We need a tracked remote demolition robot with a rotating grapple, for contractors who strip out buildings where nobody should stand under the slab. The operator walks behind it with a radio console. It has to get through a 900 mm clear doorway, keep up with a walker (3.5 km/h) and climb a 20 degree ramp. Keep it under 1.8 t with fuel, oil and grapple, because of floor limits. These shells are ventilated but often have no site power, so it should do four hours of hard work without a refill or a cable.

Once parked, it should work all round without being moved: 3.2 m out from its turning centre, 4 m up, and 1.1 m below the floor it stands on. Anywhere in that range it must hold 60 kg in the jaws, and it should grab lumps up to 450 mm across. Floors can be 5 degrees out of level. Customers will also hang breakers and buckets on it, up to 160 kg, and one person must be able to swap tools on site without spanners. Expect dust, falling rubble and rough handling. It gets craned between floors and strapped down on a truck.

If the radio drops out or someone hits the stop, everything has to stop, even if one part of the stop circuit has already failed. We expect to sell about 60 a year. It's a mid-priced machine: buyers will pay for one that keeps working, but not for exotic parts. Small workshops will repair it, so wear points and fluids must be easy to reach. Processes and suppliers are up to you.

---

**What full reach does to a narrow machine**

The governing case is 60 kg in the jaws with the arm and grapple straight out. I estimate the grapple with its adapter at 129 kg and the rest of the arm at 244 kg. The 189 kg of grapple and load then acts about 3.28 m from the slew axis: 189 × 9.81 × 3.28 = 6.1 kN m. The arm adds about 3.7, which makes 9.8 kN m.

1. **Four folding legs, not wide tracks.** Standing on its tracks, the machine would have to be about 1.18 m wide just to balance that moment, and the door allows 0.9 m. So it drives on two 180 mm rubber tracks and works on four outriggers that swing out sideways. The feet stand 694 mm from the centreline. Folded, the foot pads set the width at 785 mm.

2. **Engine behind the turret.** The front feet are only 590 mm ahead of the slew axis. The engine, the pump and most of the hull therefore lie behind the axis, and put the carrier's centre of gravity roughly 0.8 m behind those feet.

3. **Diesel, not battery.** Four hours at 18.5 kW is 74 kWh. At 150 Wh/kg that is about 490 kg of battery, against some 130 kg of engine and fuel, and it takes the machine to nearly 2 t. A mains cable is ruled out by the sites. The 28 L tank lasts about 5 h at full load (5.5 L/h). The price is exhaust gas, so the shell must be ventilated.

4. **One pump at 190 bar.** 18 cm³ at 3000 rpm gives 54 L/min, and 54 × 19 / 60 = 17.1 kW of oil power. With pump losses that is all the engine has, so the pump has a power limit.

**An arm that reaches out, up and down**

5. **Three booms: 690, 1180 and 840 mm.** Two booms of 1.15 m would also do: 0.12 + 2.3 + 0.87 = 3.29 m out and 0.9 + 2.3 + 0.87 = 4.07 m up. But with the tool held at a set angle, they leave only one useful shape of the arm for each point. A third joint lets the operator choose that shape, over or under an obstacle.
   - Radius: 120 + 585 + 1180 + 836 + 869 = 3590 mm.
   - Height: about 4410 mm.
   - Depth, with the booms at 32°, −45° and −90°: 905 + 366 − 834 − 840 − 861 = −1264 mm.

6. **Cylinders, checked at full reach and 190 bar.** The lift cylinder runs from the turret straight to the second boom, so it also helps to hold up the first.

| Joint | Needed | Available |
|---|---|---|
| First boom, 80/40 | 52 kN pull on a 103 mm lever | 72 kN |
| Second boom, 70/40 | 38 kN push on 180 mm | 73 kN |
| Third boom, 70/40 | 3.1 kN m | 12.9 kN m |
| Tool tilt, 63/35 | 1.0 kN m | about 6 kN m |

   The first boom's lever falls from 238 mm when nearly upright to 103 mm when fully forward, so this cylinder has the least in hand. Load-holding valves keep the arm up if a hose bursts.

7. **Welded boxes with doubled anchors.** Boom sides are 8 mm S355 with 6 mm webs. Cylinder bosses pass through the side and a 15 or 20 mm doubler. The boom cylinder's 30 mm pins see 95.5 kN / (2 × 707 mm²) = 68 MPa in shear. The boom and cylinder pins are 42CrMo4 and a drive fit in one boss, so they stand still while greased bronze bushes turn on them.

8. **A steel stop at the knee.** A limit switch ramps the arm to rest before a 25 mm dog meets its bar.

**Turning without winding up hoses**

9. **Swivel, with the arm's valves in the turret.** The arm and tools use eight valve sections. With those in the hull, 16 lines would have to cross the slew axis. With two banks in the turret, only pressure, return and load sensing cross it, beside six slip rings.

10. **Slew drive.** On a 5° floor the arm needs 9.8 × sin 5° = 0.85 kN m, and the drive gives 2.2. Through 72:17 teeth that is 520 N m at the pinion before losses; a 250 cm³ motor makes 756 N m in theory. The inner ring's twelve M12 screws see about 4 × 9.8 / (12 × 0.326) = 10 kN each.

**Standing, driving, gripping**

11. **Outriggers.** With the arm over one corner, that foot takes an estimated 10 kN on a level floor, and about 11 kN on a 5° slope. The 63 mm cylinder presses with 10.3 kN at the foot, so it can't jack up that corner on the slope, but its valve holds 13.5 kN at 250 bar. The machine must therefore be levelled with the arm drawn in. Each cylinder lies inside its leg, under a hinged cover.

12. **Travel.** The ramp needs 16 × sin 20° = 5.5 kN, plus about 1.6 kN of rolling drag. Two drives of 750 N m on a 149 mm radius give 10 kN.

13. **Grapple.** One 55 mm cylinder spreads two cranks, and diagonal links keep the jaws in step. It gives 45 kN × 56 / 280 = 9 kN at each tip. The jaws open about 550 mm. An orbital motor turns the grapple, while a ball ring carries it.

14. **Hitch.** Hooks hang on two trunnions, and two latches close the other end. Each latch has a pin and an R-clip, so no spanner is needed. Hoses part at flat-face couplings on the second boom.

15. **Stopping.** Two relays in series feed the valves, the speed actuator and the engine's stop solenoid. Each has its own channel through the stop button and the receiver. The controller checks both before a start.

**Making 60 a year**

- Hull, legs, booms, turret and grapple: laser-cut plate, bent and welded. Casting patterns would not pay back at this volume. Bosses are bored in line after welding, and ring seats faced, so weld distortion is cut away.
- Deck: 3 mm sheet in four covers. The chassis may come out 3 mm off, so the covers have 9 mm holes, floating nuts and rubber washers.
- Turret cowls: vacuum-formed ASA with 2.5° draft, since they are curved and need only a simple mould.
- Jaw shells, cheeks, edges and sprockets: 450 HB wear steel. The jaws are preheated for welding.
- Pins, bushes, rollers and idlers: turned. Foot pads: moulded rubber.
- Bought: engine, pump, cylinders, valves, travel drives, ball rings, swivel, tracks, radiator, controller and radio receiver. The operator's console isn't in the model yet, and has to be chosen to match the receiver.

**Hoses and cables**

The pressure hose is DN 12, at about 7 m/s. A bundle climbs each side of the first boom. Rubber-lined clamps hold it, with slack at the boom's foot and at the knee. Steel channels guard the lift, reach and tilt cylinders.

**Assembly and service**

1. Weld, machine and paint; press in bushes and seals.
2. Fit tanks, travel drives, rollers and tracks, then the legs.
3. Bolt down the slew ring; bring swivel and slew motor in through the belly. They come out the same way with the turret in place.
4. Lower in engine, radiator and electrics; bolt on the turret.
5. Pin on the booms in order, then the hitch; lay the hoses.
6. Fit cowls, deck and silencer; hang the grapple.

A hood hatch opens over the engine's dipstick and oil filler, radiator cap, air cleaner and battery. The hydraulic oil's filler and return filter lie under the front cover, which is unscrewed and drawn off forwards. The hood itself comes off only after the silencer.

**Check against the brief**

| Target | Verdict |
|---|---|
| 900 mm doorway | Met: 785 mm |
| Under 1.8 t | Not shown yet: an estimated 1629 kg with oil, fuel and grapple leaves 171 kg, but the longer legs, their larger cylinders, the hose guide and the changes to silencer and hood have to be added up, and the machine weighed |
| 3.2 m out, 4 m up, 1.1 m down | Met to the front and sides: 3.59, 4.41 and 1.26 m |
| All-round working | Missed in part: slewing is endless, but straight over the silencer at the rear the arm can't lean far enough forward to reach 1.1 m down. The silencer must move off the hood, and the hood's rear corners must come down, as the second boom would strike them next; the silencer's new place, and whether the arm then clears the whole hood, have to be worked out |
| 60 kg anywhere | To be tested; the hardest-worked cylinder, the first boom's, is estimated at 0.83 of 190 bar when that boom is fully forward and the second slopes down |
| Tools to 160 kg | To be tested; the load is less than the 189 kg above |
| 450 mm lumps | Opening met, about 550 mm; grip on a round lump to be tested |
| 5° floor | Missed so far: sideways at full reach only 0.6 kN m is left against tipping, so the feet must stand further out; the longer legs have to be worked out, and then tested |
| 3.5 km/h | Met: 4 km/h |
| 20° ramp | Pull met; grip and balance to be tested |
| Four hours | Fuel met: about 5 h at full load; whether radiator and oil cooler keep up that long is to be tested |
| Tool change without spanners | Met by pins, R-clips and hand couplings; one person's swap of a 160 kg tool is to be tested |
| Stop with one fault | To be tested |
| Dust and rubble | Missed in part: the grapple's hoses can snag until their guide is worked out; the rest is to be tested |
| Craning and lashing | Provided: an eye in each leg, four lashing eyes on the hull; proof load to be tested |
| Easy upkeep | Met in part: the silencer must come off before the hood, and the front cover before hydraulic oil is filled or its filter changed. A hatch over that filler and filter must go into the front cover; the turret's base passes 3 mm above the deck, so the lid and its screws must lie flush, across the bend to the nose's bevel, and its shape and seal have to be worked out |
| Mid price | Not costed; needs suppliers' prices and welding hours |

Weak spots that stay open:
- Sideways at full reach, the carrier's 8.5 kN m stands against 6.8 kN m. A 5° slope takes about 1.1 of the difference, so the operator should level the machine as far as its legs allow. On the slope only 0.6 is left, so the feet must stand 100 mm further out, for another 16.5 × 0.1 = 1.65 kN m; the longer legs need 70 mm cylinders, brackets with their plates more than the present 80 mm apart to take the 82 mm barrels, and a new strength sum.
- Ground clearance when driving is about 81 mm under the belly, and 70 mm under the travel drives' mounting rings beside it. The buyer must say what rubble it has to straddle; for more, larger sprockets and idlers, with the rollers set lower, must lift the hull.
- The hitch hooks are estimated at 208 MPa at 190 bar, and 208 × 250 / 190 = 274 MPa when the tilt cylinder relieves; the plates behind the knee stop at 290 MPa when the lift cylinder relieves. Both are S355, so the margins are modest. A broken hook drops the tool, so the hooks are 30 mm thick: at 25 mm they would see 208 × 30 / 25 = 250 MPa, and 329 MPa when the cylinder relieves. These sums leave out fatigue: the hooks' life under a breaker has to be worked out, and their throats deepened if it is too short.
- The grapple's four hose loops hang free and can snag. A torn hose sprays oil under pressure, so a guide on the third boom must hold them in, and open by hand, since the hoses leave with the tool; their slack has to be worked out.
- The third boom folds only to about a right angle with the second, so the stowed arm sticks out ahead of the hull. If the buyer's sites or trucks lack that length, the reach cylinder, now pinned straight to that boom, must work through a linkage that folds it further.

The model below doesn't have the longer legs, the hose guide, the changes to silencer and hood, or the front cover's hatch yet. Legs, hose guide and the sum for the hooks' life hold up its release because someone could be hurt, and the silencer and hood because work all round was asked for. The hatch can follow, as the cover still comes off.

design.py (build123d, millimetres) builds the pieces and their assembly, and ends with product, the parts list, where each made piece names the folder of its shop programs. Part 1 of 6:

FILE: design.py
"""Diesel demolition robot with a rotating grapple. x forward, y to the left, z up; it stands on its outriggers."""

import functools
from collections import defaultdict
from contextlib import contextmanager
from math import asin, atan2, cos, degrees, dist, hypot, pi, radians, sin, sqrt, tan

from build123d import *


BAR = 190  # working pressure
FIT, DRIVE_FIT, PRESS, WELD_GAP = 0.06, 0.04, 0.06, 0.4  # a pin's play and its grip, a bush's interference, a boss's play in its plate
SQUEEZE = 0.04
END_PLAY, PAINT_ROOM = 1, 0.4  # between a circlip and a weldment, and beside what goes between two painted walls
SHEET, TAPPED_T = 3, 6  # sheet, and plate that takes an M6 thread
CLEAR = {3: 3.4, 4: 4.5, 5: 5.5, 6: 6.6, 8: 9, 10: 11, 12: 13.5}
PITCH = {3: 0.5, 4: 0.7, 5: 0.8, 6: 1, 8: 1.25, 10: 1.5, 12: 1.75, 14: 1.5, 16: 1.5, 22: 1.5}  # from M14 they are the fine threads of plugs and hose ends

# Hull
HULL_Y, HULL_T, BELLY_T = 195, 12, 10
HULL_IN = HULL_Y - HULL_T
BELLY_Z, CHIN_Z, SHELF_Z, TRAY_Z = 170, 290, 462, 617
BELLY_X = (-860, 330)
SLEW_X, SEAT_Z, SEAT_T = 50, 741, 19
SEAT_HALF, SEAT_RING, FACING, SEAT_RIB = 230, (362, 436.2), 1, (12, 64)  # the faced seat centres the ring
HOSE_WINDOWS, WINDOW_Z, WINDOW = (-76, 156), 682, (184, 72)
ENGINE_AT, MOUNT_X, MOUNT_Y, MOUNT_Z, MOUNT_H = (-345, 0, 400), (-828, -315), 150, 340, 50
RADIATOR_X, RADIATOR_H, RADIATOR_PINS, RADIATOR_CAP = -880, 385, [(5, -150), (5, 150)], (15, 100)
RADIATOR_BUSH, DUCT_X, DUCT_SCREWS = (20, 12, 30, 5), (-914, -856), [(-902, 834), (-876, 834)]  # the bush's seat, bore, collar and its height
FAN_Z, SHROUD = 240, (336, 46)  # over the crankshaft; the shroud is 15 clear of the fan, and over two thirds of its depth
FAN_GUARD_X, FAN_GUARD_T, FAN_GUARD_LOW, FAN_SLOT, PULLEY_ROOM = (-816, -764), 2, (-11, -130), (8, 12), 53  # its lower edges, right and left, from the fan's axis; width and pitch of its slots
FAN_SCREW_X, FAN_SCREW_TURNS = -830, (50, 90, 130)
HATCH_X, HATCH, HATCH_DRAINS = (-580, 90), (280, 240), [(-110, 0), (110, 0)]  # under the sump and under the slewing drive
HATCH_BOLTS = [(x, y) for x in (-125, 0, 125) for y in (-135, 135)]
LASHING_EYES, LASHING_EYE = [(505, 228), (-945, 222)], (30, 32)  # under the hull's chin and tail; the hole, and the ear's radius
BELLY_RISE, FIRE_WALL_X = 14, (-800, -260)  # the sides stand proud of the belly, for the fillet welds

# Deck and skirt
DECK_Y, DECK_REAR, DECK_NOSE, NOSE_R = 382, -928, 568, 1480
TAPER = ((456, DECK_Y), (535, 311))
RIM_Z, BROW_Z, DECK_Z, HOOD_Z = 675, 722, 812, 903
BEVEL_RUN, HOOD_X, SPLIT_X, SEAM = 172, (-466, -389), 22, 3
DRAFT, DECK_R, COVER_T = 2.5, 14, 3
DECK_SCREW_Z, TAB, STAY_AT = 688, (40, 25), (-14, 777)
SIDE_SCREWS, NOSE_SCREWS, REAR_SCREWS = (-786, -531, -120, -14, 59, 422), (-247, 0, 247), (-250, 0, 250)
COVER_ROOM, COVER_HOLE = 2.5, 9  # the welded chassis may be 3 out: the covers stand clear of its tabs on rubber, their holes are wide, and the nuts float
COVER_PAD, COVER_PADS_T, CAGE = (22, 8), (3, 2), (20, 16, 6)  # on the tabs, and on the stays' tops
INSET = COVER_T + TAB[1] * tan(radians(DRAFT)) + COVER_ROOM
SKIRT_Y, SKIRT_KNEE, SKIRT_FOOT = DECK_Y - INSET, 608, 306
VENT, VENT_PITCH = (10, 17), (17.5, 24)
VENT_X, VENT_Z = -468, 840
VENT_ROWS = ((1, 22), (0, 22), (0, 5), (0, 5), (0, 21), (0, 21))  # first column and count, from the top and the front
SLOPE_VENTS, SLOPE_VENT_Y = (7, 3), 300
OUTLET, OUTLET_PITCH, OUTLET_Z, OUTLET_ROWS, REST_AT = (105, 12), (120, 17), (567, 772), (11, 8), 205  # the radiator's outlet, in rear panel and hood
GAUGE_X, GAUGE_Z, GAUGE_W = -618, (588, 738), 48
LOUVRE, LOUVRE_Y, LOUVRE_Z, LOUVRE_PITCH, LOUVRES = (105, 9), 232, 545, 17, 7
HORN_Z = (555, 640)
FILLER, STACK, AERIAL, WHIP = (-528, -290), (-505, -130), (-722, -335), (-484, -205)
SKIRT_SCREWS = ((-755, 495), (212, 495))
STOP_AT, ISOLATOR_AT, PANEL_HOLE = (-880, 328), (-888, 545), 22.3  # on the hood, clear of the folded leg, and on the left skirt
HOOD_HATCH, HATCH_LAP = [(-885, 65), (-495, 65), (-495, 335), (-780, 335), (-885, 215)], 20  # over dipstick, oil filler, radiator cap, air cleaner and battery
HOOD_HATCH_SCREWS = [(-870, 55), (-510, 55), (-510, 345), (-765, 345)]

# Tanks
PAD_T, SHIM, TANK_REST, PLUG_D = 15, 2, 4, 16
OIL_X, OIL_Y, OIL_Z, OIL_PADS, OIL_PAD_Z = (150, 490), HULL_IN - SHIM - PAD_T, (270, 660), (190, 440), 440  # 40 L, filled to 36 at the middle of its gauge
SUCTION, DRAIN, OIL_FILTER, OIL_BREATHER, OIL_PLUG, OIL_GAUGE = (-20, 330), (50, 430), (390, 70), (400, -90), (190, 60), (140, 562)
FUEL_X, FUEL_Y, FUEL_TOP, FUEL_PADS = (-905, -222), (HULL_Y + PAD_T, 352), 792, [(x, z) for x in (-800, -260) for z in (500, 590)]  # 28 L
FUEL_PLUG, FUEL_RESTS = (-300, -254), [(-820, -250), (-400, -250)]

# Tracks: rubber track 180 x 72 x 40
TRACK_Y, TRACK_W, LINKS = 300, 180, 40
SPROCKET, SPROCKET_R, TEETH, TOOTH_H = (-700, 255), 130, 13, 19
IDLER, IDLER_R = (278, 243), 118
CARCASS, TREAD, GUIDE = 22, 16, 20
ROLLERS, ROLLER_Z, ROLLER_R, ROLLER_WAIST = (-460, -280, -100, 80), 172, 47, 52
FRAME_IN, FRAME_T, FRAME_X, FRAME_Z, FRAME_NOSE = 55, 10, (-545, 361), (146, 325), 88  # the nose leaves the idler 30 of recoil
FRAME_SCREWS = [(x, z) for x in (-85, 320) for z in (205, 285)]
CROSS_X, SPRING_Z, BULKHEAD_X, YOKE_X = (-370, 170), 266, -190, 128
DRIVE_PILOT, DRIVE_PCD, HUB_D, HUB_PCD, DRIVE_FACE = 140, 168, 150, 180, 240

# Outriggers, drawn as (outward, up)
LEG_X = (640, -1050)
BRACKET_IN, BRACKET_T, LEG_IN, LEG_T = 40, 12, 59, 8
BRACKET_OUT = BRACKET_IN + BRACKET_T
CLIP_WELL, CLIP_FLOOR = 44, BRACKET_OUT - 5  # the top pin's circlips lie sunk, so that the leg folds past its ends
HULL_X = (LEG_X[1] + BRACKET_OUT, LEG_X[0] - BRACKET_OUT)
LEG_PIVOT, LEG_TOP_PIN, FOOT_PIN, COVER_PIN = (272, 334), (255, 440), (691, 101), (110, 510)
LEG_BACK = ((480, 360), (768, 122))
FOOT_Y, FOOT_W, FOOT_T, PAD_H = (610, 778), 156, 15, 25
PAD_SCREWS = [(x, y) for x in (-45, 45) for y in (-32, 32)]
HIP_DOUBLER, HIP_DOUBLER_T, BELLY_SCREWS = [(318, 262, 8), (352, 308, 8), (*LEG_PIVOT, 50)], 4, (170, 255)  # the screws lie along the leg's belly
LIFT_EYE, LIFT_EYE_D, LIFT_LUG = (748, 80), 22, (14, 12)  # in each leg's open end, for a 2 t shackle; its place beside the middle, and its thickness
PAD_SLEEVE = (14, 24, 12, 2)
COVER_IN, COVER_BACK, COVER_LAP, COVER_PIN_D = 69, ((96, 530), (312, 508)), 18, 10
GRILLE_Z, GRILLE_SCREWS = 420, [(x, y) for x in (-92, 92) for y in (-42, 42)]
LEG_RANGE, COVER_STOP, LEG_ROOM = (0, 120), 100, (20, 24)  # the hull's upper corners are notched for the folded legs

# Slewing: ring with 72 inner teeth, pinion with 17, module 4
MODULE, RING_TEETH, PINION_TEETH = 4, 72, 17
PINION_Y = MODULE * (RING_TEETH - PINION_TEETH) / 2
RING_Z, RING_H, RING_STEP = SEAT_Z + SEAT_T, 48, 9
RING_D, RACE_D, OUTER_PCD, INNER_PCD, RING_BOLTS = 436, 366, 406, 326, 12
SAE_PILOT, SAE_BOLTS = 82.55, 106.4  # SAE A two-bolt flange
SWIVEL_D, SWIVEL_BOLTS, DRIVER_PLAY = 80, 110, 0.5
NOZZLE_AT, NOZZLE = (-60, PINION_Y), (28, 19)  # from the slewing axis; its jet's height and reach, 3 short of the pinion's teeth
GREASE_POINTS, GREASE_BLOCK, RACE_PORT = [(290, 645), (320, 645)], (56, 26, 15), 60  # in the left skirt, for the gear and the ball race; the angle of the race's port

# Turret
BASE_Z, BASE_T, BASE_PILOT = RING_Z + RING_H + RING_STEP, 18, 2  # 20 plate, faced for the ring after welding
TOOL_HOLE, TOOL_HOLE_TURN = 24, 170  # slewing brings it over each screw of the outer ring
BASE_TOP = BASE_Z + BASE_T
COWL_Z, COWL_IN, COWL_REAR, COWL_TOP, COWL_R, COWL_Y = 825, 108, -246, 1140, 24, 300
COWL_ROWS = [(800, 334), (890, 330), (980, 308), (1050, 262), (1100, 205), (1150, 150)]  # height and nose
FLANK_X, FLANK_Z, FLANK_DEPTH, BEACON_AT, TRIM = (-185, 60), 914, 3, (63, 130), (2, 4)
COWL_SCREWS, COWL_SCREW_X, NOSE_SCREW = (850, 985), -210, (128, 861)
GRILLE_YAW, GRILLE_AT, GRILLE_SLOT, GRILLE_PITCH, GRILLE_SLOTS = 48, (255, -220, 922), 15, 20, 7
VALVE_AT, LAMP_AT, NODE_AT = (-112, 200), (200, 182), (105, 240)
VALVE_FEET, NODE_FEET = [(x, y) for x in (-102, 102) for y in (-22, 22)], [(-44, 0), (44, 0)]

# Arm; each link is drawn from its first pin, x toward its last
J2, BOOM_1, BOOM_2, BOOM_3 = (170, 905), 690, 1180, 840
POSE = (112, 44.7, -41, -7, 3)  # angles to the horizontal: three booms, hitch, grapple
FOOT_1, FOOT_2 = (-68, 885), (312, 861)
EAR_PIN, LIFT_PIN, FOOT_3, LEVER_PIN, FOOT_4 = (723, 82), (255, -78), (474, -96), (166, -180), (22, 107)
ROCKER_PIN, ROCKER_EYE, ROCKER_END, HITCH_PIN = (730, -8), (67, 191), (167, 232), (186, -47)
WEB_IN, SIDE_T, WEB_T, ROCKER_T = 45, 8, 6, 20
BOX_IN, FORK_IN, FORK_T, EYE_IN = 54, 62, 15, 26
BOSS_OUT, MID_OUT, SHORT_OUT, TUBE_HALF = 90, 84, 71, 57.5
BIG_PIN, PIN, SMALL_PIN, BUSH_WALL, FLANGE_T = 40, 30, 25, 5, 4
LIP_SEAL = (7, 4)  # larger than its pin, and wide
EAR_T = 5
CLAMP_1, CLAMP_2, CLAMP_W, CLAMP_T, CLAMP_R, CLAMP_POST = (366, -2), (372, -12), 25, 4, 5, (16, 30)
CLAMP_HUMP = [(11, 32), (27, 44), (58, 44), (58, 6)]  # half of the strap's centre line, across the boom and out from its side
TOOL_HOSE, RAM_HOSE, SWITCH_LEAD = 17, 15, 4
CLAMP_LANES = [(42, 11.5, TOOL_HOSE), (33.5, 26.5, TOOL_HOSE), (25, 11.5, TOOL_HOSE), (-27, 24.5, RAM_HOSE), (-34, 11, RAM_HOSE), (-23, 14, SWITCH_LEAD)]  # across, out, diameter
COUPLING_X, COUPLINGS = 795, [(20, 118), (-18, 96), (-52, 122)]
RANGES = {"boom 1": (-80, 21), "boom 2": (-51, 45), "boom 3": (-6, 80), "tilt": (-47, 63), "jaw": (0, 52)}
BOOM_STOPS, STOP_BAR, STOP_DOG = (-60, 56), (50, 20), (22, 72, 98, 25)  # boom 2 at its steel stops; their bars; the dog's angle on boom 1, the radii of its face, and its thickness
DOG_NECK, DOG_HALF, LIMIT_SWITCH, SWITCH_SCREWS, SWITCH_TAP = 66, 51, (26, 12), [(48, -8), (48, 8)], 12  # where and how far the dog widens into the boom's notches; the switch on its face
KNEE_NIPPLE = -105  # it looks forward, from under the second boom
CHEEK_T, ANCHOR_T = 15, 20  # doublers inside the side plates, round the cylinders' pins
CRADLE_T, CRADLE_FOOT, CRADLE_FRONT, CRADLE_HORN = 25, (-24, 64), 40, (-29, -16)  # under the boom cylinder's foot, and measured from its pin
GREASE_LINE, GREASE_PIPE = [(0, 0), (450, 18), (450, -39)], (10, 2.5, 20)  # from the first boom's foot to its front web; diameter, wall and bend

# Cylinders: bore, rod, closed length, stroke
LEG_RAM, RAM_1, RAM_2, RAM_3, RAM_4, JAW_RAM = (63, 35, 373, 182), (80, 40, 584, 354), (70, 40, 575, 399), (70, 40, 521, 342), (63, 35, 618, 243), (55, 30, 225, 114)
# Guards: half width, height of the web, ends along the barrel or from the rod's pin, screws along and across
SADDLE, BESIDE_TUBE = (20, 80, 16), (-32, 32)  # a barrel's saddles are tapped beside its tube, which keeps its whole wall
GUARD_2 = ((49, 44, (50, 528), (85, 135), BESIDE_TUBE), (53, 55, (-470, -85), (-165, -105), (0,)))
GUARD_3 = ((70, 44, (85, 478), (100, 125), BESIDE_TUBE), (75, 55, (-425, -50), (-150, -70), (0,)))
GUARD_4 = ((57, 45, (85, 490), (110, 180), BESIDE_TUBE), (50, 41, (-410, -35), (-85, -55), (0,)))
RAM_END, TOOL_END, END_THREAD = (14, 17, 18, 48), (22, 27, 25, 60), 12  # hose ends: thread, across flats, ferrule, length
GUARD_LOW, GUARD_SLANT = -28, (42, 30, 40)  # the tail of the reach rod's guard: its length, the height of its edge, and the run of its lead-in

# Hitch and grapple
LOCK_AT, LOCK_D, GRIP_AT, GRIP, HITCH_BAR, HITCH_BAR_D, LATCH_T = (102, -6), 24, (108, -46), (20, 50), (78, -53), 30, 20
LOCK_L, LOCK_HOLE, LOCK_BORE, LOCK_CLIP, LINK_SCREW_AT = 46, 37.5, 24.5, (4, 105), 33
HOOK_IN, HOOK_T, HOOK_LIP, HOOK_REACH, TRUNNION_D, STUB_D = 102, 30, 30, 12, 60, 50
HITCH_NOSE, HITCH_SEAT_X, HITCH_BELLY = 37, 150, -81
HOOK_PLAY, SEAT_PLAY, COLLAR_PLAY = 0.6, 0.1, 1  # slots, seat and the hitch's belly are milled after welding, and left bare
SEAT_TOP = HITCH_BELLY - SEAT_PLAY
HOOK_JIG_HOLES = [(10, -108), (130, -112)]  # they hold the hooks in line for welding and milling
ADAPTER_Y, ADAPTER_X, ADAPTER_W, ADAPTER_T, HEAD_T = -138, (-80, 234), 290, 15, 12
ADAPTER_BOLTS = [(x, z) for x in (-52, 35, 122, 209) for z in (-86, 86)]
ROTATOR_X, HEAD_FLOOR, FLOOR_T, BODY_Y = 115, -372, 15, -440
ROTATOR_D, ROTATOR_RACE, ROTATOR_PCD = 220, 164, (196, 128)
JAW_PIVOT, CRANK, TAIL = (142, -581), (26, 56), (-27, -56)
BODY_IN, RIB_IN, RIB_T, JAW_HALF = 100, 35, 12, 130
SHELL_LINE, SHELL_T, SHELL_R, EDGE = ((52, -48), (72, -168), (-92, -252)), 6, 80, (56, 12)
JAW_TUBE, JAW_TUBE_D = (20, -56), 30
JAW_LINK_T, JAW_LINK_BORE = 12, 28

# Silencer
DRUM, DRUM_D, DRUM_Y, STEEL_T = (-690, 1016), 150, (-315, -5), 2
SHIELD_LINE = ((-795, 990), (-795, 1070), (-745, 1118), (-650, 1118), (-595, 1082), (-595, 996))
NOSE_LINE, NOSE_Y = ((-594, 1078), (-470, 1018), (-470, 992)), (-182, -78)
POST_Y, POST_Z, POST_HOLE, PIPE_D, STACK_END = (-235, -45), 927, 60, 40, 46
SHIELD_SCREWS, SHIELD_STAY_D = (-259, -61), 14
BAFFLE_Y, TRANSFER_Y, TRANSFER_AT = (-172, -255), (-165, -280), 48

# On the trays
LEFT_TRAY_X, RIGHT_TRAY_X, VALVE_Z = (-860, 250), (-215, 440), 523
BATTERY_AT, AIR_AT, BOARD_AT, CONTROLLER_AT, RECEIVER_AT = (-735, 274), (-550, 270), (-270, 300), (110, 300), (360, -268)
MAIN_VALVE_AT, FUEL_FILTER_AT, RELAYS_AT, EARTH_AT = (40, -272), (-66, 305), (-462, 294), ((-462, 205), (-902, 740))
FEET = {"Battery": [(-116, 0), (116, 0)], "Air cleaner": [(-40, 56), (40, -56)], "Controller": [(x, y) for x in (-92, 92) for y in (-45, 45)], "Receiver": [(-62, 0), (62, 0)], "Fuel filter": [(-44, 0), (44, 0)],
        "Main valve bank": [(x, y) for x in (-222, 222) for y in (-22, 22)], "Relay box": [(0, -62), (0, 62)], "Board case": [(x, y) for x in (-120, 120) for y in (-47, 47)]}
ON_LEFT_TRAY = {"Battery": BATTERY_AT, "Air cleaner": AIR_AT, "Controller": CONTROLLER_AT, "Fuel filter": FUEL_FILTER_AT, "Relay box": RELAYS_AT, "Board case": BOARD_AT}
BOARD, BOARD_HOLES, BOARD_Z = (150, 90, 1.6), [(x, y) for x in (-70, 70) for y in (-40, 40)], 16
CASE, LID_T, LID_SCREWS, GLANDS, GLAND_Z = (220, 120, 64), 6, [(x, y) for x in (-102, 102) for y in (-52, 52)], (-26, 0, 26), 25

S355, S235, C45, CRMO, INOX = "structural steel S355", "mild steel S235", "steel C45", "alloy steel 42CrMo4", "stainless steel 304"
ORANGE, BLACK, GREY = "#f2492b paint", "#151517 paint", "#9a9c94 paint"
ON_END, FLIP = (Align.CENTER, Align.CENTER, Align.MIN), Rot(180, 0, 0)
X, Y, Z = Vector(1, 0, 0), Vector(0, 1, 0), Vector(0, 0, 1)


# ---------------------------------------------------------------- frames

def turned_by(point, angle, about=(0, 0)):
    c, s = cos(radians(angle)), sin(radians(angle))
    return about[0] + c * point[0] - s * point[1], about[1] + s * point[0] + c * point[1]


def heading(a, b):
    return degrees(atan2(b[1] - a[1], b[0] - a[0]))


def along(a, b):
    """The frame at a whose x axis points to b."""
    return Pos(*a) * Rot(0, 0, heading(a, b))


def ring_of(diameter, count, start=0, centre=(0, 0)):
    return [turned_by((diameter / 2, 0), start + 360 * k / count, centre) for k in range(count)]


def moved(points, by):
    return [(x + by[0], y + by[1]) for x, y in points]


def both(points):
    """The points and their images across the x axis, as one ring."""
    return [(p[0], -p[1], *p[2:]) for p in points] + list(points)[::-1]


DRIVE_BOLTS = [turned_by((DRIVE_PCD / 2, 0), 90 + 35 * (k - 3.5)) for k in range(8)]  # none lies under the belly
COVER_LINE = (*COVER_BACK, turned_by((COVER_LAP, SHEET / 2 + 0.02), heading(*LEG_BACK), LEG_BACK[0]))
J3 = turned_by((BOOM_1, 0), POSE[0], J2)
J4 = turned_by((BOOM_2, 0), POSE[1], J3)
J5 = turned_by((BOOM_3, 0), POSE[2], J4)
ROCKER_AT = turned_by(ROCKER_PIN, POSE[2], J4)
LINK_ENDS = turned_by(ROCKER_END, POSE[2], ROCKER_AT), turned_by(HITCH_PIN, POSE[3], J5)
LINK = dist(*LINK_ENDS)
JAW_LINK_ENDS = (-TAIL[0] - JAW_PIVOT[0], JAW_PIVOT[1] + TAIL[1]), (JAW_PIVOT[0] + CRANK[0], JAW_PIVOT[1] + CRANK[1])
SIDE = Plane.XZ.location  # x forward, y up, z toward the right side
IN_1, IN_2, IN_3, IN_ROCKER, IN_HITCH, IN_HEAD = (SIDE * Pos(*at) * Rot(0, 0, a) for at, a in zip((J2, J3, J4, ROCKER_AT, J5, J5), (*POSE[:3], *POSE[2:])))
IN_GRAPPLE = IN_HEAD * Pos(ROTATOR_X, 0)
LEVEL, ACROSS = Rot(-90, 0, 0), Rot(0, 90, 0)  # turn z onto a frame's y, onto its x


def wall(point, yaw, z):
    """The frame on the deck's drafted outside above a point of its rim; z faces out."""
    out = Vector(cos(radians(yaw)), sin(radians(yaw)), tan(radians(DRAFT)))
    inward = (z - RIM_Z) * tan(radians(DRAFT))
    return Plane((point[0] - out.X * inward, point[1] - out.Y * inward, z), x_dir=Z.cross(out), z_dir=out).location


def on_nose(y):
    return (DECK_NOSE - NOSE_R + sqrt(NOSE_R**2 - y**2), y), degrees(asin(y / NOSE_R))


DECK_SCREWS = {s: [wall((x, s * DECK_Y), s * 90, DECK_SCREW_Z) for x in SIDE_SCREWS] for s in (-1, 1)}
DECK_SCREWS["nose"] = [wall(*on_nose(y), DECK_SCREW_Z) for y in NOSE_SCREWS]
DECK_SCREWS["rear"] = [wall((DECK_REAR, y), 180, DECK_SCREW_Z) for y in REAR_SCREWS]
DECK_SCREWS["stay"] = [wall((STAY_AT[0], s * DECK_Y), s * 90, STAY_AT[1]) for s in (-1, 1)]


def on_tab(screw, sheets=0):
    """The upright frame where a screw of the deck has passed so many sheets of the chassis; z faces out."""
    depth = (INSET + sheets * SHEET - (screw.position.Z - RIM_Z) * tan(radians(DRAFT))) / cos(radians(DRAFT))
    return screw * Pos(0, 0, -depth) * Rot(DRAFT, 0, 0)


# ---------------------------------------------------------------- outlines and features

def chain(arcs):
    """A face from (start, middle, end) arcs, which straight lines join; a sharp corner has no middle."""
    edges = []
    for (a, m, b), (c, _, _) in zip(arcs, arcs[1:] + arcs[:1]):
        edges += [Edge.make_three_point_arc(a, m, b)] if m else []
        edges += [Edge.make_line(b, c)] if dist(b, c) > 1e-6 else []
    face = Face(Wire(edges))
    return face if face.normal_at().Z > 0 else Face(Wire([e.reversed() for e in edges[::-1]]))


def swing(a, b, c):
    return (heading(b, c) - heading(a, b) + 180) % 360 - 180


def rounded(points):
    """A polygon through (x, y) or (x, y, corner radius)."""
    arcs = []
    for a, b, c in zip(points[-1:] + points[:-1], points, points[1:] + points[:1]):
        r, turn = (b[2] if len(b) > 2 else 0), swing(a, b, c)
        run, side = r * tan(radians(abs(turn) / 2)), 1 if turn > 0 else -1
        centre = turned_by((-run, side * r), heading(a, b), b)
        arcs.append(tuple(turned_by((0, -side * r), heading(a, b) + turn * k / 2, centre) for k in range(3)) if r else (b[:2], None, b[:2]))
    return chain(arcs)


def around(circles):
    """The outline that a belt takes counter-clockwise round circles (x, y, r); r < 0 is a hollow, 0 a corner."""
    normals = [heading(a, b) - 90 + degrees(asin((a[2] - b[2]) / dist(a[:2], b[:2]))) for a, b in zip(circles, circles[1:] + circles[:1])]
    arcs = []
    for (x, y, r), before, after in zip(circles, normals[-1:] + normals[:-1], normals):
        turn = (after - before) % 360 if r > 0 else -((before - after) % 360)
        arcs.append(tuple(turned_by((r, 0), before + turn * k / 2, (x, y)) for k in range(3)) if r else ((x, y), None, (x, y)))
    return chain(arcs)


def beside(line, by, t=0, r=0):
    """The line moved to its left; its corners have the radii of a sheet t thick, bent on r."""
    out = [turned_by((0, by), heading(line[0], line[1]), line[0])]
    for a, b, c in zip(line, line[1:], line[2:]):
        turn = swing(a, b, c)
        out.append((*turned_by((-by * tan(radians(turn / 2)), by), heading(a, b), b), r if turn * by > 0 else r + t))
    return out + [turned_by((0, by), heading(line[-2], line[-1]), line[-1])]


def folded(line, t, r):
    """The section of a sheet that is bent along a centre line."""
    return rounded(beside(line, -t / 2, t, r) + beside(line, t / 2, t, r)[::-1])


def block(x0, x1, y0, y1, r=0):
    return rounded([(x0, y0, r), (x1, y0, r), (x1, y1, r), (x0, y1, r)])


def holes(points, d):
    with Locations(*points):
        Circle(d / 2, mode=Mode.SUBTRACT)


def bores(places, d, depth=30):
    """Holes along the z axes of the places, to both sides of each."""
    with Locations(*places):
        Cylinder(d / 2, 2 * depth, mode=Mode.SUBTRACT)


def plate(outline, t, *patterns, windows=()):
    """A flat plate on z = 0, with holes (points, diameter) and windows."""
    with BuildPart() as part:
        with BuildSketch() as sketch:
            add(outline)
            for points, d in patterns:
                holes(points, d)
            for window in windows:
                add(window, mode=Mode.SUBTRACT)
        extrude(sketch.sketch, t, dir=Z)
    return part.part


def strip(line, t, width, r=0):
    """A flat or bent strip, its width centred on z = 0."""
    with BuildPart() as part:
        extrude(folded(list(line), t, r or 1.5 * t), width / 2, both=True)
    return part.part


def spun(profile):
    """A turned piece from its (diameter, z) profile."""
    with BuildPart() as part:
        with BuildSketch(Plane.XZ) as sketch:
            add(rounded([(d / 2, z) for d, z in profile]))
        revolve(sketch.sketch, Axis.Z)
    return part.part


def sleeve(outside, bore, length, edge=1):
    c = 2 * edge
    return spun([(bore + c, 0), (outside - c, 0), (outside, edge), (outside, length - edge), (outside - c, length), (bore + c, length), (bore, length - edge), (bore, edge)])


def brick(x0, x1, y0, y1, z0, z1, r=0, mode=Mode.ADD):
    extrude(Pos(0, 0, z0) * block(x0, x1, y0, y1, r), z1 - z0, dir=Z, mode=mode)


def peg(start, way, d, length, mode=Mode.ADD):
    with Locations(Plane(start, z_dir=way)):
        Cylinder(d / 2, length, align=ON_END, mode=mode)


def hexagon(af, z0, z1, at=(0, 0)):
    corners = moved(ring_of(af / cos(pi / 6), 6), at)
    extrude(Pos(0, 0, z0) * rounded(corners), z1 - z0, dir=Z)


def tap(taps):
    """Tapped holes (d, mouth, way, depth) in a bought unit."""
    for d, mouth, way, depth in taps:
        peg(mouth, way, d, depth, Mode.SUBTRACT)


def hit(solid, start, way):
    """The frame where a ray first meets a solid; z faces out."""
    point, normal = min(solid.find_intersection_points(Axis(start, way)), key=lambda found: (found[0] - Vector(start)).length)
    return Plane(point, x_dir=Z.cross(normal), z_dir=normal).location


# ---------------------------------------------------------------- parts list

PIECES, MAKERS = {}, {}


def listed(name, entry):
    def note(make):
        title = name or make.__name__[5:].replace("_", " ").capitalize()
        PIECES[title], MAKERS[title] = entry if "bought" in entry else {"folder": make.__name__[5:], **entry}, make
        return make
    return note


def made(material, finish, **more):
    return listed(None, {"material": material, "finish": finish, **more})


def bought(what, finish, grams=None, taps=(), name=None, material="steel", **more):
    threads = [{"male": False, "d": d, "pitch": PITCH[d], "from": tuple(mouth), "to": tuple(Vector(mouth) + Vector(way) * depth)} for d, mouth, way, depth in taps]
    extras = {"grams": grams, "material": material} if grams else {}
    return listed(name, {"bought": what, "finish": finish, **extras, **({"threads": threads} if threads else {}), **more})


# ---------------------------------------------------------------- hull and skirt

@made(S355, BLACK)
def make_hull_side():
    (rear, front), notch, step_z = HULL_X, LEG_ROOM[0], SHELF_Z - LEG_ROOM[1]
    with BuildPart() as side:
        with BuildSketch():
            add(rounded([(rear, CHIN_Z), (BELLY_X[0], BELLY_Z, 60), (BELLY_X[1], BELLY_Z, 60), (front, CHIN_Z), (front, step_z), (front - notch, step_z, 6), (front - notch, SHELF_Z - SHEET), (500, SHELF_Z - SHEET, 10), (470, TRAY_Z, 10),
                         (SLEW_X + SEAT_HALF + 50, TRAY_Z, 20), (SLEW_X + SEAT_HALF, SEAT_Z), (SLEW_X - SEAT_HALF, SEAT_Z), (SLEW_X - SEAT_HALF - 50, TRAY_Z, 20),
                         (-820, TRAY_Z, 10), (-845, SHELF_Z - TAPPED_T, 10), (rear + notch, SHELF_Z - TAPPED_T), (rear + notch, step_z, 6), (rear, step_z)]))
            for x, z in LASHING_EYES:
                add(around([(x, z, LASHING_EYE[1]), (x + 46, z + 70, 0), (x - 46, z + 70, 0)]))
            holes(LASHING_EYES, LASHING_EYE[0])
            holes([SPROCKET], DRIVE_PILOT + 1)
            holes(moved(DRIVE_BOLTS, SPROCKET), CLEAR[10])
            holes([(x, OIL_PAD_Z) for x in OIL_PADS] + FUEL_PADS, CLEAR[10])
            with Locations(*[(x, WINDOW_Z) for x in HOSE_WINDOWS]):
                RectangleRounded(*WINDOW, 14, mode=Mode.SUBTRACT)
        extrude(amount=HULL_T)
    return side.part


@made(S355, BLACK)
def make_belly():
    floor, chin, (length, width) = BELLY_Z + BELLY_RISE, CHIN_Z + BELLY_RISE, HATCH
    with BuildPart() as belly:
        add(strip([(HULL_X[0] + 6, chin), (BELLY_X[0] + 4, floor), (BELLY_X[1] - 4, floor), (HULL_X[1] - 4, chin)], BELLY_T, 2 * HULL_IN, 25))
        for x in HATCH_X:
            hatch = Pos(x, floor) * LEVEL
            extrude(hatch * block(-length / 2, length / 2, -width / 2, width / 2, 20), BELLY_T, both=True, mode=Mode.SUBTRACT)
            bores([hatch * Pos(*at) for at in HATCH_BOLTS], 8, BELLY_T)
    return belly.part


@made(S355, BLACK)
def make_belly_hatch():
    """It is the hull's lowest point, and water runs out through its holes."""
    x, y = HATCH[0] / 2 + 20, HATCH[1] / 2 + 30
    return plate(block(-x, x, -y, y, 20), TAPPED_T, (HATCH_BOLTS, CLEAR[8]), (HATCH_DRAINS, 20))


@made(S235, BLACK)
def make_fire_wall():
    """It stands on the hull's side, between the exhaust and the fuel tank."""
    (x0, x1), top = FIRE_WALL_X, FUEL_TOP + TAPPED_T
    return plate(rounded([(x0, TRAY_Z), (x1, TRAY_Z), (x1, top, 15), (x0, top, 15)]), SHEET)


SWIVEL_EARS = [(-SWIVEL_BOLTS / 2, 0), (SWIVEL_BOLTS / 2, 0)]
SAE_EARS = [(-SAE_BOLTS / 2, 0), (SAE_BOLTS / 2, 0)]
SLEW_TURN = 45
SLEW_EARS = ring_of(SAE_BOLTS, 2, SLEW_TURN)


@made(S355, BLACK)
def make_ring_seat():
    with BuildPart() as seat:
        with BuildSketch():
            RectangleRounded(2 * SEAT_HALF, 2 * SEAT_HALF, 30)
            holes([(0, 0)], SWIVEL_D + 0.1)
            holes([(0, PINION_Y)], SAE_PILOT + 0.05)
            holes(SWIVEL_EARS + [NOZZLE_AT], 10)
            holes(moved(SLEW_EARS, (0, PINION_Y)) + ring_of(OUTER_PCD, RING_BOLTS, 15), 12)
        extrude(amount=SEAT_T + FACING)
        with BuildSketch(Plane.XY.offset(SEAT_T)):
            Circle(SEAT_RING[1] / 2)
            holes([(0, 0)], SEAT_RING[0])
        extrude(amount=FACING, mode=Mode.SUBTRACT)
    return seat.part


@made(S355, BLACK)
def make_seat_rib():
    """It carries the seat's front or rear edge from one side of the hull to the other."""
    t, h = SEAT_RIB
    return plate(rounded([(-HULL_Y, 0), (HULL_Y, 0), (HULL_Y, h, 15), (-HULL_Y, h, 15)]), t)


@made(S355, BLACK)
def make_engine_bracket():
    return plate(rounded([(-45, HULL_IN - MOUNT_Y), (-28, -28, 12), (28, -28, 12), (45, HULL_IN - MOUNT_Y)]), 12, ([(0, 0)], 10))


def shelf(inner, end):
    """Its outline, from inside the skirt to the leg bracket."""
    step_x, y = end - LEG_ROOM[0] * (1 if end > 0 else -1), HULL_Y - LEG_ROOM[1] - 6
    return rounded(both([(inner, HULL_Y), (step_x, HULL_Y), (step_x, y, 6), (end, y)]))


@made(S235, BLACK)
def make_front_shelf():
    return plate(shelf(520, HULL_X[1]), SHEET)


@made(S235, BLACK)
def make_rear_shelf():
    return plate(shelf(DUCT_X[1], HULL_X[0]), TAPPED_T, (moved(RADIATOR_PINS, (RADIATOR_X, 0)), RADIATOR_BUSH[0]))


BRIDGE_Z = SHELF_Z + RADIATOR_H + RADIATOR_BUSH[3]


@made(S235, BLACK)
def make_duct_cheek():
    """Two cheeks and the bridge lead the radiator's air to the outlet, and keep it out of the engine's bay."""
    rear, front, top = SKIRT_X[0], DUCT_X[1] - 8, BRIDGE_Z - 4
    outline = rounded([(rear, SHELF_Z), (front, SHELF_Z), (front, top, 5), (DUCT_X[0], top), (rear, SKIRT_TOP)])
    return plate(outline, TAPPED_T, (DUCT_SCREWS, 6), (EARTH_AT[1:], 8))


@made(S235, BLACK)
def make_duct_bridge():
    """It holds the radiator's top in two rubber bushes."""
    y, z, low = HULL_IN + TAPPED_T + SHEET / 2, BRIDGE_Z + SHEET / 2, DUCT_SCREWS[0][1] - 12
    with BuildPart() as bridge:
        extrude(Plane.YZ.offset(DUCT_X[0]) * folded([(-y, low), (-y, z), (y, z), (y, low)], SHEET, SHEET), DUCT_X[1] - DUCT_X[0], dir=X)
        bores([(*at, z) for at in moved(RADIATOR_PINS, (RADIATOR_X, 0))], RADIATOR_BUSH[0], SHEET)
        bores([(RADIATOR_X + RADIATOR_CAP[0], RADIATOR_CAP[1], z)], 56, SHEET)
        bores([SIDE * Pos(*at) for at in DUCT_SCREWS], CLEAR[6], HULL_Y)
    return bridge.part


FAN_GUARD_R = SHROUD[0] / 2 + 2
ON_FAN = Plane((0, 0, ENGINE_AT[2] + FAN_Z), x_dir=Y, z_dir=X).location


def on_rim(turn, x):
    """The frame on the inside of the fan guard's rim; z faces out, and x points back."""
    return ON_FAN * Rot(0, 0, turn) * Pos(FAN_GUARD_R, 0, x) * ACROSS


FAN_SCREWS = [on_rim(turn, FAN_SCREW_X) for turn in FAN_SCREW_TURNS]


@made(S235, BLACK)
def make_fan_guard_rim():
    """It laps the shroud, and covers the fan's tips and the belt."""
    r, t, (rear, front), (right, left), (slot, pitch) = FAN_GUARD_R, FAN_GUARD_T, FAN_GUARD_X, FAN_GUARD_LOW, FAN_SLOT
    open_x, open_half, tab = front - 19, 14, 10
    with BuildPart() as rim:
        extrude(ON_FAN * Pos(0, 0, rear) * folded([(-r - t / 2, right), (-r - t / 2, r + t / 2), (r + t / 2, r + t / 2), (r + t / 2, left)], t, r), front - rear, dir=X)
        for turn in FAN_SCREW_TURNS:
            spread = degrees(tab / r)
            revolve(ON_FAN * Rot(0, 0, turn - spread) * SIDE * block(r, r + t, FAN_SCREW_X - 8, rear), Axis(ON_FAN.position, X), 2 * spread)
        slots = [on_rim(turn, open_x) for turn in range(4, 180, 4)] + [on_rim(0, open_x) * Pos(0, -y) for y in range(pitch, -left - pitch, pitch)]
        extrude([at * block(-open_half, open_half, -slot / 2, slot / 2) for at in slots], 2 * t, both=True, mode=Mode.SUBTRACT)
        bores(FAN_SCREWS, CLEAR[6], 2 * t)
    return rim.part


@made(S235, BLACK)
def make_fan_guard_face():
    """It stands between the belt and the engine's block; its slots keep a finger out."""
    r, (right, left), (slot, pitch), hub = FAN_GUARD_R + FAN_GUARD_T / 2, FAN_GUARD_LOW, FAN_SLOT, PULLEY_ROOM
    outline = rounded([(-r, right), (-hub, right), (-hub, hub, hub), (hub, hub, hub), (hub, left), (r, left), (r, r, r), (-r, r, r)])
    slots = []
    for y in range(left + pitch, round(r) - 2 * slot, pitch):
        far = sqrt((r - 8) ** 2 - max(y + slot / 2, 0) ** 2)
        near = sqrt(max((hub + 8) ** 2 - max(y - slot / 2, 0) ** 2, 0)) or 4
        slots += [block(*sorted((s * near, s * round(far))), y - slot / 2, y + slot / 2) for s in (1, -1) if s > 0 or y > right + slot]
    return plate(outline, FAN_GUARD_T, windows=slots)


SKIRT_LINE = [(SKIRT_Y - SHEET / 2, RIM_Z + TAB[1]), (SKIRT_Y - SHEET / 2, SKIRT_KNEE), (SKIRT_FOOT, SHELF_Z - SHEET / 2), (HULL_Y, SHELF_Z - SHEET / 2)]
SKIRT_X = (DECK_REAR + INSET + SHEET, TAPER[0][0] - 8, TAPER[1][0] - 8 - COVER_ROOM)
SKIRT_TOP = RIM_Z - 0.5
CORNER_LINE = [(SKIRT_X[1] - 9, SKIRT_LINE[0][0]), (SKIRT_X[1] + 5, SKIRT_LINE[0][0]), (SKIRT_X[2] + 3, SKIRT_FOOT + 3)]


def on_chamfer(x, z, side=1):
    """The frame on the outside of the skirt's chamfer; z faces out."""
    knee, foot = beside(SKIRT_LINE, SHEET / 2)[1:3]
    y = foot[0] + (knee[0] - foot[0]) * (z - foot[1]) / (knee[1] - foot[1])
    return Plane((x, side * y, z), x_dir=X, z_dir=(0, side * (knee[1] - foot[1]), foot[0] - knee[0])).location


def skirt(side):
    """One side's band, chamfer, shelf and corner flap, with a tab for each screw of the deck."""
    rear, shoulder, front = SKIRT_X
    knee, foot = SKIRT_LINE[1:3]
    with BuildPart() as flap:
        extrude(Pos(0, 0, SHELF_Z) * folded(CORNER_LINE, SHEET, SHEET), SKIRT_TOP - SHELF_Z, dir=Z)
        below = rounded([(-40, 0), (200, 0), (200, SHELF_Z + 9), (dist(*CORNER_LINE[1:]) - 3, SHELF_Z + 9), (3, SKIRT_KNEE - 3), (3, SKIRT_KNEE + 3), (-40, SKIRT_KNEE + 3)])
        extrude(along(*CORNER_LINE[1:]) * SIDE * below, 40, both=True, mode=Mode.SUBTRACT)
    with BuildPart() as part:
        extrude(Plane.YZ.offset(rear) * folded(SKIRT_LINE, SHEET, SHEET), front - rear, dir=X)
        with BuildSketch(Plane.XZ.offset(-SKIRT_Y - 1)) as above:
            add(block(rear - 1, front + 1, SKIRT_TOP, RIM_Z + 2 * TAB[1]))
            for x in SIDE_SCREWS:
                add(block(x - TAB[0] / 2, x + TAB[0] / 2, RIM_Z - 9, RIM_Z + TAB[1] + 9), mode=Mode.SUBTRACT)
        extrude(above.sketch, 8, mode=Mode.SUBTRACT)
        brick(shoulder, front + 1, SKIRT_Y - 12, SKIRT_Y + 1, SKIRT_KNEE - 1, RIM_Z + 9, mode=Mode.SUBTRACT)
        down = Vector(0, foot[0] - knee[0], foot[1] - knee[1])
        face = Plane((0, *knee), x_dir=X, z_dir=X.cross(down))
        cut = rounded([(shoulder, -9), (front + 1, -9), (front + 1, down.length - 6), (front, down.length - 6), (shoulder, 3)])
        extrude(face * cut, 8, both=True, mode=Mode.SUBTRACT)
        add(flap.part)
        bores([on_chamfer(*at) for at in SKIRT_SCREWS], CLEAR[6], 9)
        bores([on_tab(at) for at in DECK_SCREWS[1]], COVER_HOLE, 9)
        if side > 0:
            bores([on_chamfer(*ISOLATOR_AT)], PANEL_HOLE, 9)
            bores([Pos(x, SKIRT_Y, z) * LEVEL for x, z in GREASE_POINTS], 18, 9)
        else:
            bores([(FUEL_PLUG[0], -FUEL_PLUG[1], SHELF_Z)], 56, 9)
            brick(GAUGE_X - GAUGE_W / 2, GAUGE_X + GAUGE_W / 2, SKIRT_Y - 9, SKIRT_Y + 1, SKIRT_KNEE + 14, RIM_Z + 9, mode=Mode.SUBTRACT)  # ends above the bend
            mirror(about=Plane.XZ, mode=Mode.REPLACE)
    return part.part


@made(S235, BLACK)
def make_left_skirt():
    return skirt(1)


@made(S235, BLACK)
def make_right_skirt():
    return skirt(-1)


@made(S235, BLACK)
def make_front_panel():
    radius, centre = NOSE_R - INSET, DECK_NOSE - NOSE_R
    half = degrees(asin((SKIRT_FOOT + 1) / radius))
    radial = lambda y: Plane((centre, 0, 0), x_dir=Z.cross(way := Vector(*turned_by((1, 0), on_nose(y)[1]))), z_dir=way).offset(radius)
    with BuildPart() as panel:
        for y, angle, top in [(0, half, SKIRT_TOP), *[(y, degrees(TAB[0] / 2 / radius), RIM_Z + TAB[1]) for y in NOSE_SCREWS]]:
            start = Pos(centre, 0) * Rot(0, 0, on_nose(y)[1] - angle) * SIDE
            revolve(start * block(radius - SHEET, radius, SHELF_Z, top), Axis((centre, 0, 0), Z), 2 * angle)
        for y in (-LOUVRE_Y, LOUVRE_Y):
            with BuildSketch(radial(y)):
                with Locations(*[(0, LOUVRE_Z + k * LOUVRE_PITCH) for k in range(LOUVRES)]):
                    Rectangle(*LOUVRE)
            extrude(amount=9, both=True, mode=Mode.SUBTRACT)
        bores([radial(0).location * Pos(0, z) for z in HORN_Z], CLEAR[6])
        bores([on_tab(at) for at in DECK_SCREWS["nose"]], COVER_HOLE)
    return panel.part


@made(S235, BLACK)
def make_rear_panel():
    half = [(SKIRT_FOOT, SHELF_Z), (SKIRT_Y, SKIRT_KNEE), (SKIRT_Y, SKIRT_TOP)]
    with BuildPart() as panel:
        with BuildSketch(Plane.YZ.offset(SKIRT_X[0] - SHEET)):
            add(rounded(half + [(-y, z) for y, z in half[::-1]]))
            for y in REAR_SCREWS:
                add(block(y - TAB[0] / 2, y + TAB[0] / 2, RIM_Z - 9, RIM_Z + TAB[1]))
            with Locations((0, OUTLET_Z[0])), GridLocations(*OUTLET_PITCH, 3, OUTLET_ROWS[0]):
                Rectangle(*OUTLET, mode=Mode.SUBTRACT)
        extrude(amount=SHEET)
        bores([on_tab(at) for at in DECK_SCREWS["rear"]], COVER_HOLE)
    return panel.part


STAY_Z = 676


@made(S235, BLACK)
def make_deck_stay():
    """It stands behind a tab of the skirt."""
    return plate(block(-TAB[0] / 2, TAB[0] / 2, STAY_Z, STAY_AT[1] + 12), SHEET, ([(0, DECK_SCREW_Z), (0, STAY_AT[1])], COVER_HOLE))


@made(S235, BLACK)
def make_grease_block():
    """Nipples enter it through the skirt, and the lines to the slewing gear and race leave its back."""
    (x0, z), (x1, _) = points = [(-x, z) for x, z in GREASE_POINTS]
    x, (length, height, t) = (x0 + x1) / 2, GREASE_BLOCK
    return plate(block(x - length / 2, x + length / 2, z - height / 2, z + height / 2, 4), t, (points, 6))


@made(S235, BLACK)
def make_left_tray():
    """It lies on the hull's side and meets the skirt; the hull's tower passes through its notch."""
    (x0, x1), notch, outer = LEFT_TRAY_X, SLEW_X - SEAT_HALF - 62, SKIRT_Y - SHEET
    feet = [at for name, centre in ON_LEFT_TRAY.items() for at in moved(FEET[name], centre)]
    return plate(rounded([(x0, HULL_IN), (notch, HULL_IN), (notch, HULL_Y), (x1, HULL_Y), (x1, outer), (x0, outer)]), TAPPED_T, (feet, 6), (EARTH_AT[:1], 8))


@made(S235, BLACK)
def make_right_tray():
    """It lies between the hull's side and the skirt's chamfer."""
    knee, foot = beside(SKIRT_LINE, -SHEET / 2)[1:3]
    outer = foot[0] + (knee[0] - foot[0]) * (VALVE_Z - TAPPED_T - foot[1]) / (knee[1] - foot[1])
    feet = moved(FEET["Main valve bank"], MAIN_VALVE_AT) + moved(FEET["Receiver"], RECEIVER_AT)
    return plate(block(*RIGHT_TRAY_X, -outer, -HULL_Y), TAPPED_T, (feet, 6))

# ---------------------------------------------------------------- deck: four covers of folded and welded sheet, which come off with the turret in place

def deck_inside(top, x0, x1):
    """The room under a channel with drafted sides."""
    y = lambda z: DECK_Y - COVER_T / cos(radians(DRAFT)) - (z - RIM_Z) * tan(radians(DRAFT))
    half = [(y(RIM_Z), RIM_Z), (y(top - COVER_T), top - COVER_T, DECK_R - COVER_T)]
    extrude(Plane.YZ.offset(x0) * rounded(half + [(-p[0], *p[1:]) for p in half[::-1]]), x1 - x0, dir=X)


def behind(frame):
    """Keeps what lies inside a wall of the deck."""
    split(bisect_by=Plane(frame).offset(-COVER_T), keep=Keep.BOTTOM)


def facets(body, **ways):
    """A body's faces that look most nearly the named ways, and the channel's five."""
    found = {name: max(body.faces(), key=lambda f: f.normal_at().dot(Vector(way).normalized())) for name, way in ways.items()}
    return found | {"channel": Shell([f for f in body.faces() if abs(f.normal_at().X) < 1e-4 and f.normal_at().Z > 0])}


HOOD_SLOPE = [(HOOD_X[1], DECK_Z + SEAM), (HOOD_X[0], HOOD_Z - COVER_T)]


@functools.cache
def hood_facets():
    slope = Vector(HOOD_SLOPE[1][1] - HOOD_SLOPE[0][1], 0, HOOD_X[1] - HOOD_X[0])
    with BuildPart() as room:
        deck_inside(HOOD_Z, DECK_REAR, HOOD_X[1])
        behind(wall((DECK_REAR, 0), 180, RIM_Z))
        split(bisect_by=Plane((HOOD_X[1], 0, HOOD_SLOPE[0][1]), z_dir=slope), keep=Keep.BOTTOM)
    return facets(room.part, slope=slope, back=-X)


@functools.cache
def nose_facets():
    """The nose's band and bevel are rolled, each on one radius."""
    bevel, brow = atan2(DECK_Z - BROW_Z, BEVEL_RUN), DECK_NOSE - (BROW_Z - RIM_Z) * tan(radians(DRAFT))
    rolls = {"band": (Vector(DECK_NOSE, 0, RIM_Z), Vector(1, 0, tan(radians(DRAFT))), NOSE_R), "bevel": (Vector(brow, 0, BROW_Z), Vector(tan(bevel), 0, 1), round(NOSE_R / sin(bevel), -2))}
    yaw = heading(*TAPER) + 90
    with BuildPart() as room:
        deck_inside(DECK_Z, SPLIT_X + SEAM, DECK_NOSE)
        for s in (-1, 1):
            behind(wall((TAPER[0][0], s * TAPER[0][1]), s * yaw, RIM_Z))
        for point, out, radius in rolls.values():
            with Locations(Plane(point - out.normalized() * radius, x_dir=Y, z_dir=out.cross(Y))):
                Cylinder(radius - COVER_T, NOSE_R, mode=Mode.INTERSECT)
    return facets(room.part, corner=turned_by((1, 0), -yaw), **{name: out for name, (_, out, _) in rolls.items()})


def cover(facet, vents=(), screws=(), size=VENT):
    """The sheet that lies on a facet; neighbours meet at their inner edges, and the weld fills the corner."""
    with BuildPart() as sheet:
        add(Solid.thicken(facet, COVER_T))
        if vents:
            extrude([at * block(-size[0] / 2, size[0] / 2, -size[1] / 2, size[1] / 2) for at in vents], 6, both=True, mode=Mode.SUBTRACT, clean=False)
        if screws:
            bores(screws, COVER_HOLE, 9)
    return sheet.part


def vent_grid(frame, nx, ny, pitch=VENT_PITCH):
    return [frame * Pos((i - (nx - 1) / 2) * pitch[0], (j - (ny - 1) / 2) * pitch[1]) for j in range(ny) for i in range(nx)]


def side_screws(x0, x1, hands=(-1, 1)):
    return [at for at in DECK_SCREWS[-1] + DECK_SCREWS[1] + DECK_SCREWS["stay"] if x0 < at.position.X < x1 and any(s * at.position.Y > 0 for s in hands)]


@made(S235, ORANGE)
def make_hood():
    vents = [wall((VENT_X - (first + k) * VENT_PITCH[0], s * DECK_Y), s * 90, VENT_Z - row * VENT_PITCH[1]) for s in (-1, 1) for row, (first, count) in enumerate(VENT_ROWS) for k in range(count)]
    with BuildPart() as hood:
        add(cover(hood_facets()["channel"], [at for at in vents if at.position.Y > 0 or at.position.Z > GAUGE_Z[1] + VENT[1] or abs(at.position.X - GAUGE_X) > GAUGE_W / 2 + VENT[0]], side_screws(DECK_REAR, HOOD_X[1])))
        with BuildSketch(Plane(wall((GAUGE_X, -DECK_Y), -90, sum(GAUGE_Z) / 2))):
            SlotOverall(GAUGE_Z[1] - GAUGE_Z[0], GAUGE_W, rotation=90)
        extrude(amount=6, both=True, mode=Mode.SUBTRACT)
        for points, d in (([FILLER], 66), ([STACK], 80), ([(DRUM[0], y) for y in POST_Y], POST_HOLE), ([STOP_AT], PANEL_HOLE), (HOOD_HATCH_SCREWS, CLEAR[6])):
            bores([(*at, HOOD_Z) for at in points], d, 9)
        extrude(Pos(0, 0, HOOD_Z) * rounded([(*at, 15) for at in HOOD_HATCH]), 9, both=True, mode=Mode.SUBTRACT)
    return hood.part


@made(S235, ORANGE)
def make_hood_hatch():
    return plate(around([(*at, HATCH_LAP) for at in HOOD_HATCH]), COVER_T, (HOOD_HATCH_SCREWS, CLEAR[6]))


@made(S235, ORANGE)
def make_hood_slope():
    face = hood_facets()["slope"]
    middle = Plane(face.center(), x_dir=Y, z_dir=face.normal_at()).location
    return cover(face, [at for y in (-SLOPE_VENT_Y, SLOPE_VENT_Y) for at in vent_grid(middle * Pos(y, 4), *SLOPE_VENTS)])


@made(S235, ORANGE)
def make_hood_back():  # the radiator's outlet
    return cover(hood_facets()["back"], vent_grid(wall((DECK_REAR, 0), 180, OUTLET_Z[1]), 3, OUTLET_ROWS[1], OUTLET_PITCH), DECK_SCREWS["rear"], OUTLET)


def round_the_ring(sheet):
    add(sheet)
    bores([(SLEW_X, 0, DECK_Z)], RING_D + 20, 9)


def side_cover(side):
    """It slides out sideways from under the turret."""
    with BuildPart() as room:
        deck_inside(DECK_Z, HOOD_X[1] + SEAM, SPLIT_X)
    sheet = cover(facets(room.part)["channel"], screws=side_screws(HOOD_X[1], SPLIT_X, [side]))
    with BuildPart() as part:
        round_the_ring(sheet)
        split(bisect_by=Plane((0, side * SEAM / 2, 0), z_dir=side * Y), keep=Keep.TOP)
    return part.part


@made(S235, ORANGE)
def make_right_cover():
    return side_cover(-1)


@made(S235, ORANGE)
def make_left_cover():
    return side_cover(1)


@made(S235, ORANGE)
def make_front_cover():
    sheet = cover(nose_facets()["channel"], screws=side_screws(SPLIT_X, DECK_NOSE))
    with BuildPart() as part:
        round_the_ring(sheet)
    return part.part


@made(S235, ORANGE)
def make_nose_bevel():
    return cover(nose_facets()["bevel"])


@made(S235, ORANGE)
def make_nose_band():
    return cover(nose_facets()["band"], screws=DECK_SCREWS["nose"])


def corner_place():
    face = nose_facets()["corner"]
    return Plane(face.center(), x_dir=Z.cross(face.normal_at()), z_dir=face.normal_at())


@made(S235, ORANGE)
def make_nose_corner():
    return cover(corner_place().to_local_coords(nose_facets()["corner"]))


@made(S235, BLACK)
def make_deck_rest():
    return plate(block(-15, 15, RING_Z + FACING, DECK_Z - COVER_T), 10)


# ---------------------------------------------------------------- turret cowls, vacuum formed

@functools.cache
def cowl_body(inset=0):
    """The right cowl's solid; it runs on below and inside its trim lines."""
    if inset:
        return offset(cowl_body(), -inset).solid()
    sections = []
    for z, nose in COWL_ROWS:
        half = COWL_Y - (z - COWL_Z) * tan(radians(DRAFT))
        rear, start, end = Vector(COWL_REAR, -half, z), Vector(0, -half, z), Vector(nose + 8, -COWL_IN + 38, z)
        flank = Edge.make_bezier(start, Vector(nose * 0.95, -half, z), Vector(nose * 0.95, -half + 40, z), end)
        corner = Vector(COWL_REAR - 12, end.Y, z)
        sections.append(Wire([Edge.make_line(rear, start), flank, Edge.make_line(end, corner), Edge.make_line(corner, rear)]))
    body = split(Solid.make_loft(sections), Plane((COWL_REAR, -COWL_IN, COWL_TOP), z_dir=(0.05, -0.05, 1)), Keep.BOTTOM, mode=Mode.PRIVATE).solid()
    seam = lambda c: abs(c.X) < 1 and c.Z < 1050
    return body.fillet(COWL_R, [e for e in body.edges() if (c := e.center()).Y < -80 and c.Z > COWL_Z and not seam(c)])


@functools.cache
def sunk_cowl(inset=0):
    """The same with the sunk panel in its flank."""
    (x0, x1), slope = FLANK_X, 3 * FLANK_DEPTH
    floor = Plane((0, -COWL_Y, COWL_Z), x_dir=X, z_dir=(0, -1, tan(radians(DRAFT)))).offset(-FLANK_DEPTH - inset)
    with BuildPart() as body:
        add(cowl_body(inset))
        for rise in (0, 1):
            with BuildSketch(floor.offset(rise * 2 * FLANK_DEPTH)):
                grow = 2 * rise * slope + inset / 6
                add(block(x0 - grow, x1 + grow, FLANK_Z - COWL_Z + slope - grow, COWL_TOP - COWL_Z + 30))
        loft(ruled=True, mode=Mode.SUBTRACT)
    return body.part.solid()


@functools.cache
def beacon_screw():
    """A screw in the cowl's top closes the hole for a beacon."""
    return hit(cowl_body(), (BEACON_AT[0], -BEACON_AT[1], 2 * COWL_TOP), -Z)


@functools.cache
def cowl_screws():
    outside = cowl_body()
    return [hit(outside, (COWL_SCREW_X, -500, z), Y) for z in COWL_SCREWS] + [hit(outside, (600, -NOSE_SCREW[0], NOSE_SCREW[1]), -X)]


GRILLE = Plane(GRILLE_AT, x_dir=turned_by((0, 1), -GRILLE_YAW), z_dir=turned_by((1, 0), -GRILLE_YAW))
GRILLE_ENDS = [(-38 - 7 * k, 100 - 2 * k - 1.1 * k * k, k * GRILLE_PITCH) for k in range(GRILLE_SLOTS)]  # each slot's ends and height


def cowl(side):
    outside, inside, screws = sunk_cowl(), sunk_cowl(COVER_T), [*cowl_screws(), beacon_screw()]
    with BuildPart() as part:
        add(outside)
        add(inside, mode=Mode.SUBTRACT)
        brick(-400, 500, -400, -COWL_IN, COWL_Z, 1200, mode=Mode.INTERSECT)
        with BuildSketch(GRILLE):
            for x0, x1, z in GRILLE_ENDS:
                add(block(x0, x1, z - GRILLE_SLOT / 2, z + GRILLE_SLOT / 2, 5))
        extrude(amount=70, both=True, mode=Mode.SUBTRACT)
        bores(screws, CLEAR[6], 9)
        if side > 0:
            mirror(about=Plane.XZ, mode=Mode.REPLACE)
    return part.part


@made("ASA", "#f2492b plastic")
def make_right_cowl():
    return cowl(-1)


@made("ASA", "#f2492b plastic")
def make_left_cowl():
    return cowl(1)


@bought("self-adhesive edge trim 7 x 4, EPDM, cut to length", "black rubber", 25, material="rubber EPDM")
def make_cowl_trim():  # its lips are left out
    lap, height = TRIM
    cut = Plane.XZ.offset(COWL_IN)
    outside, inside = (cut.to_local_coords(section(cowl_body(inset), cut, mode=Mode.PRIVATE).face()) for inset in (0, COVER_T))
    with BuildPart() as trim:
        with BuildSketch():
            add(Face(outside.outer_wire().offset_2d(lap)))
            add(Face(inside.outer_wire().offset_2d(-lap)), mode=Mode.SUBTRACT)
            add(block(COWL_REAR + 40, 500, COWL_Z, 2 * COWL_TOP), mode=Mode.INTERSECT)
        extrude(amount=height)
    return trim.part
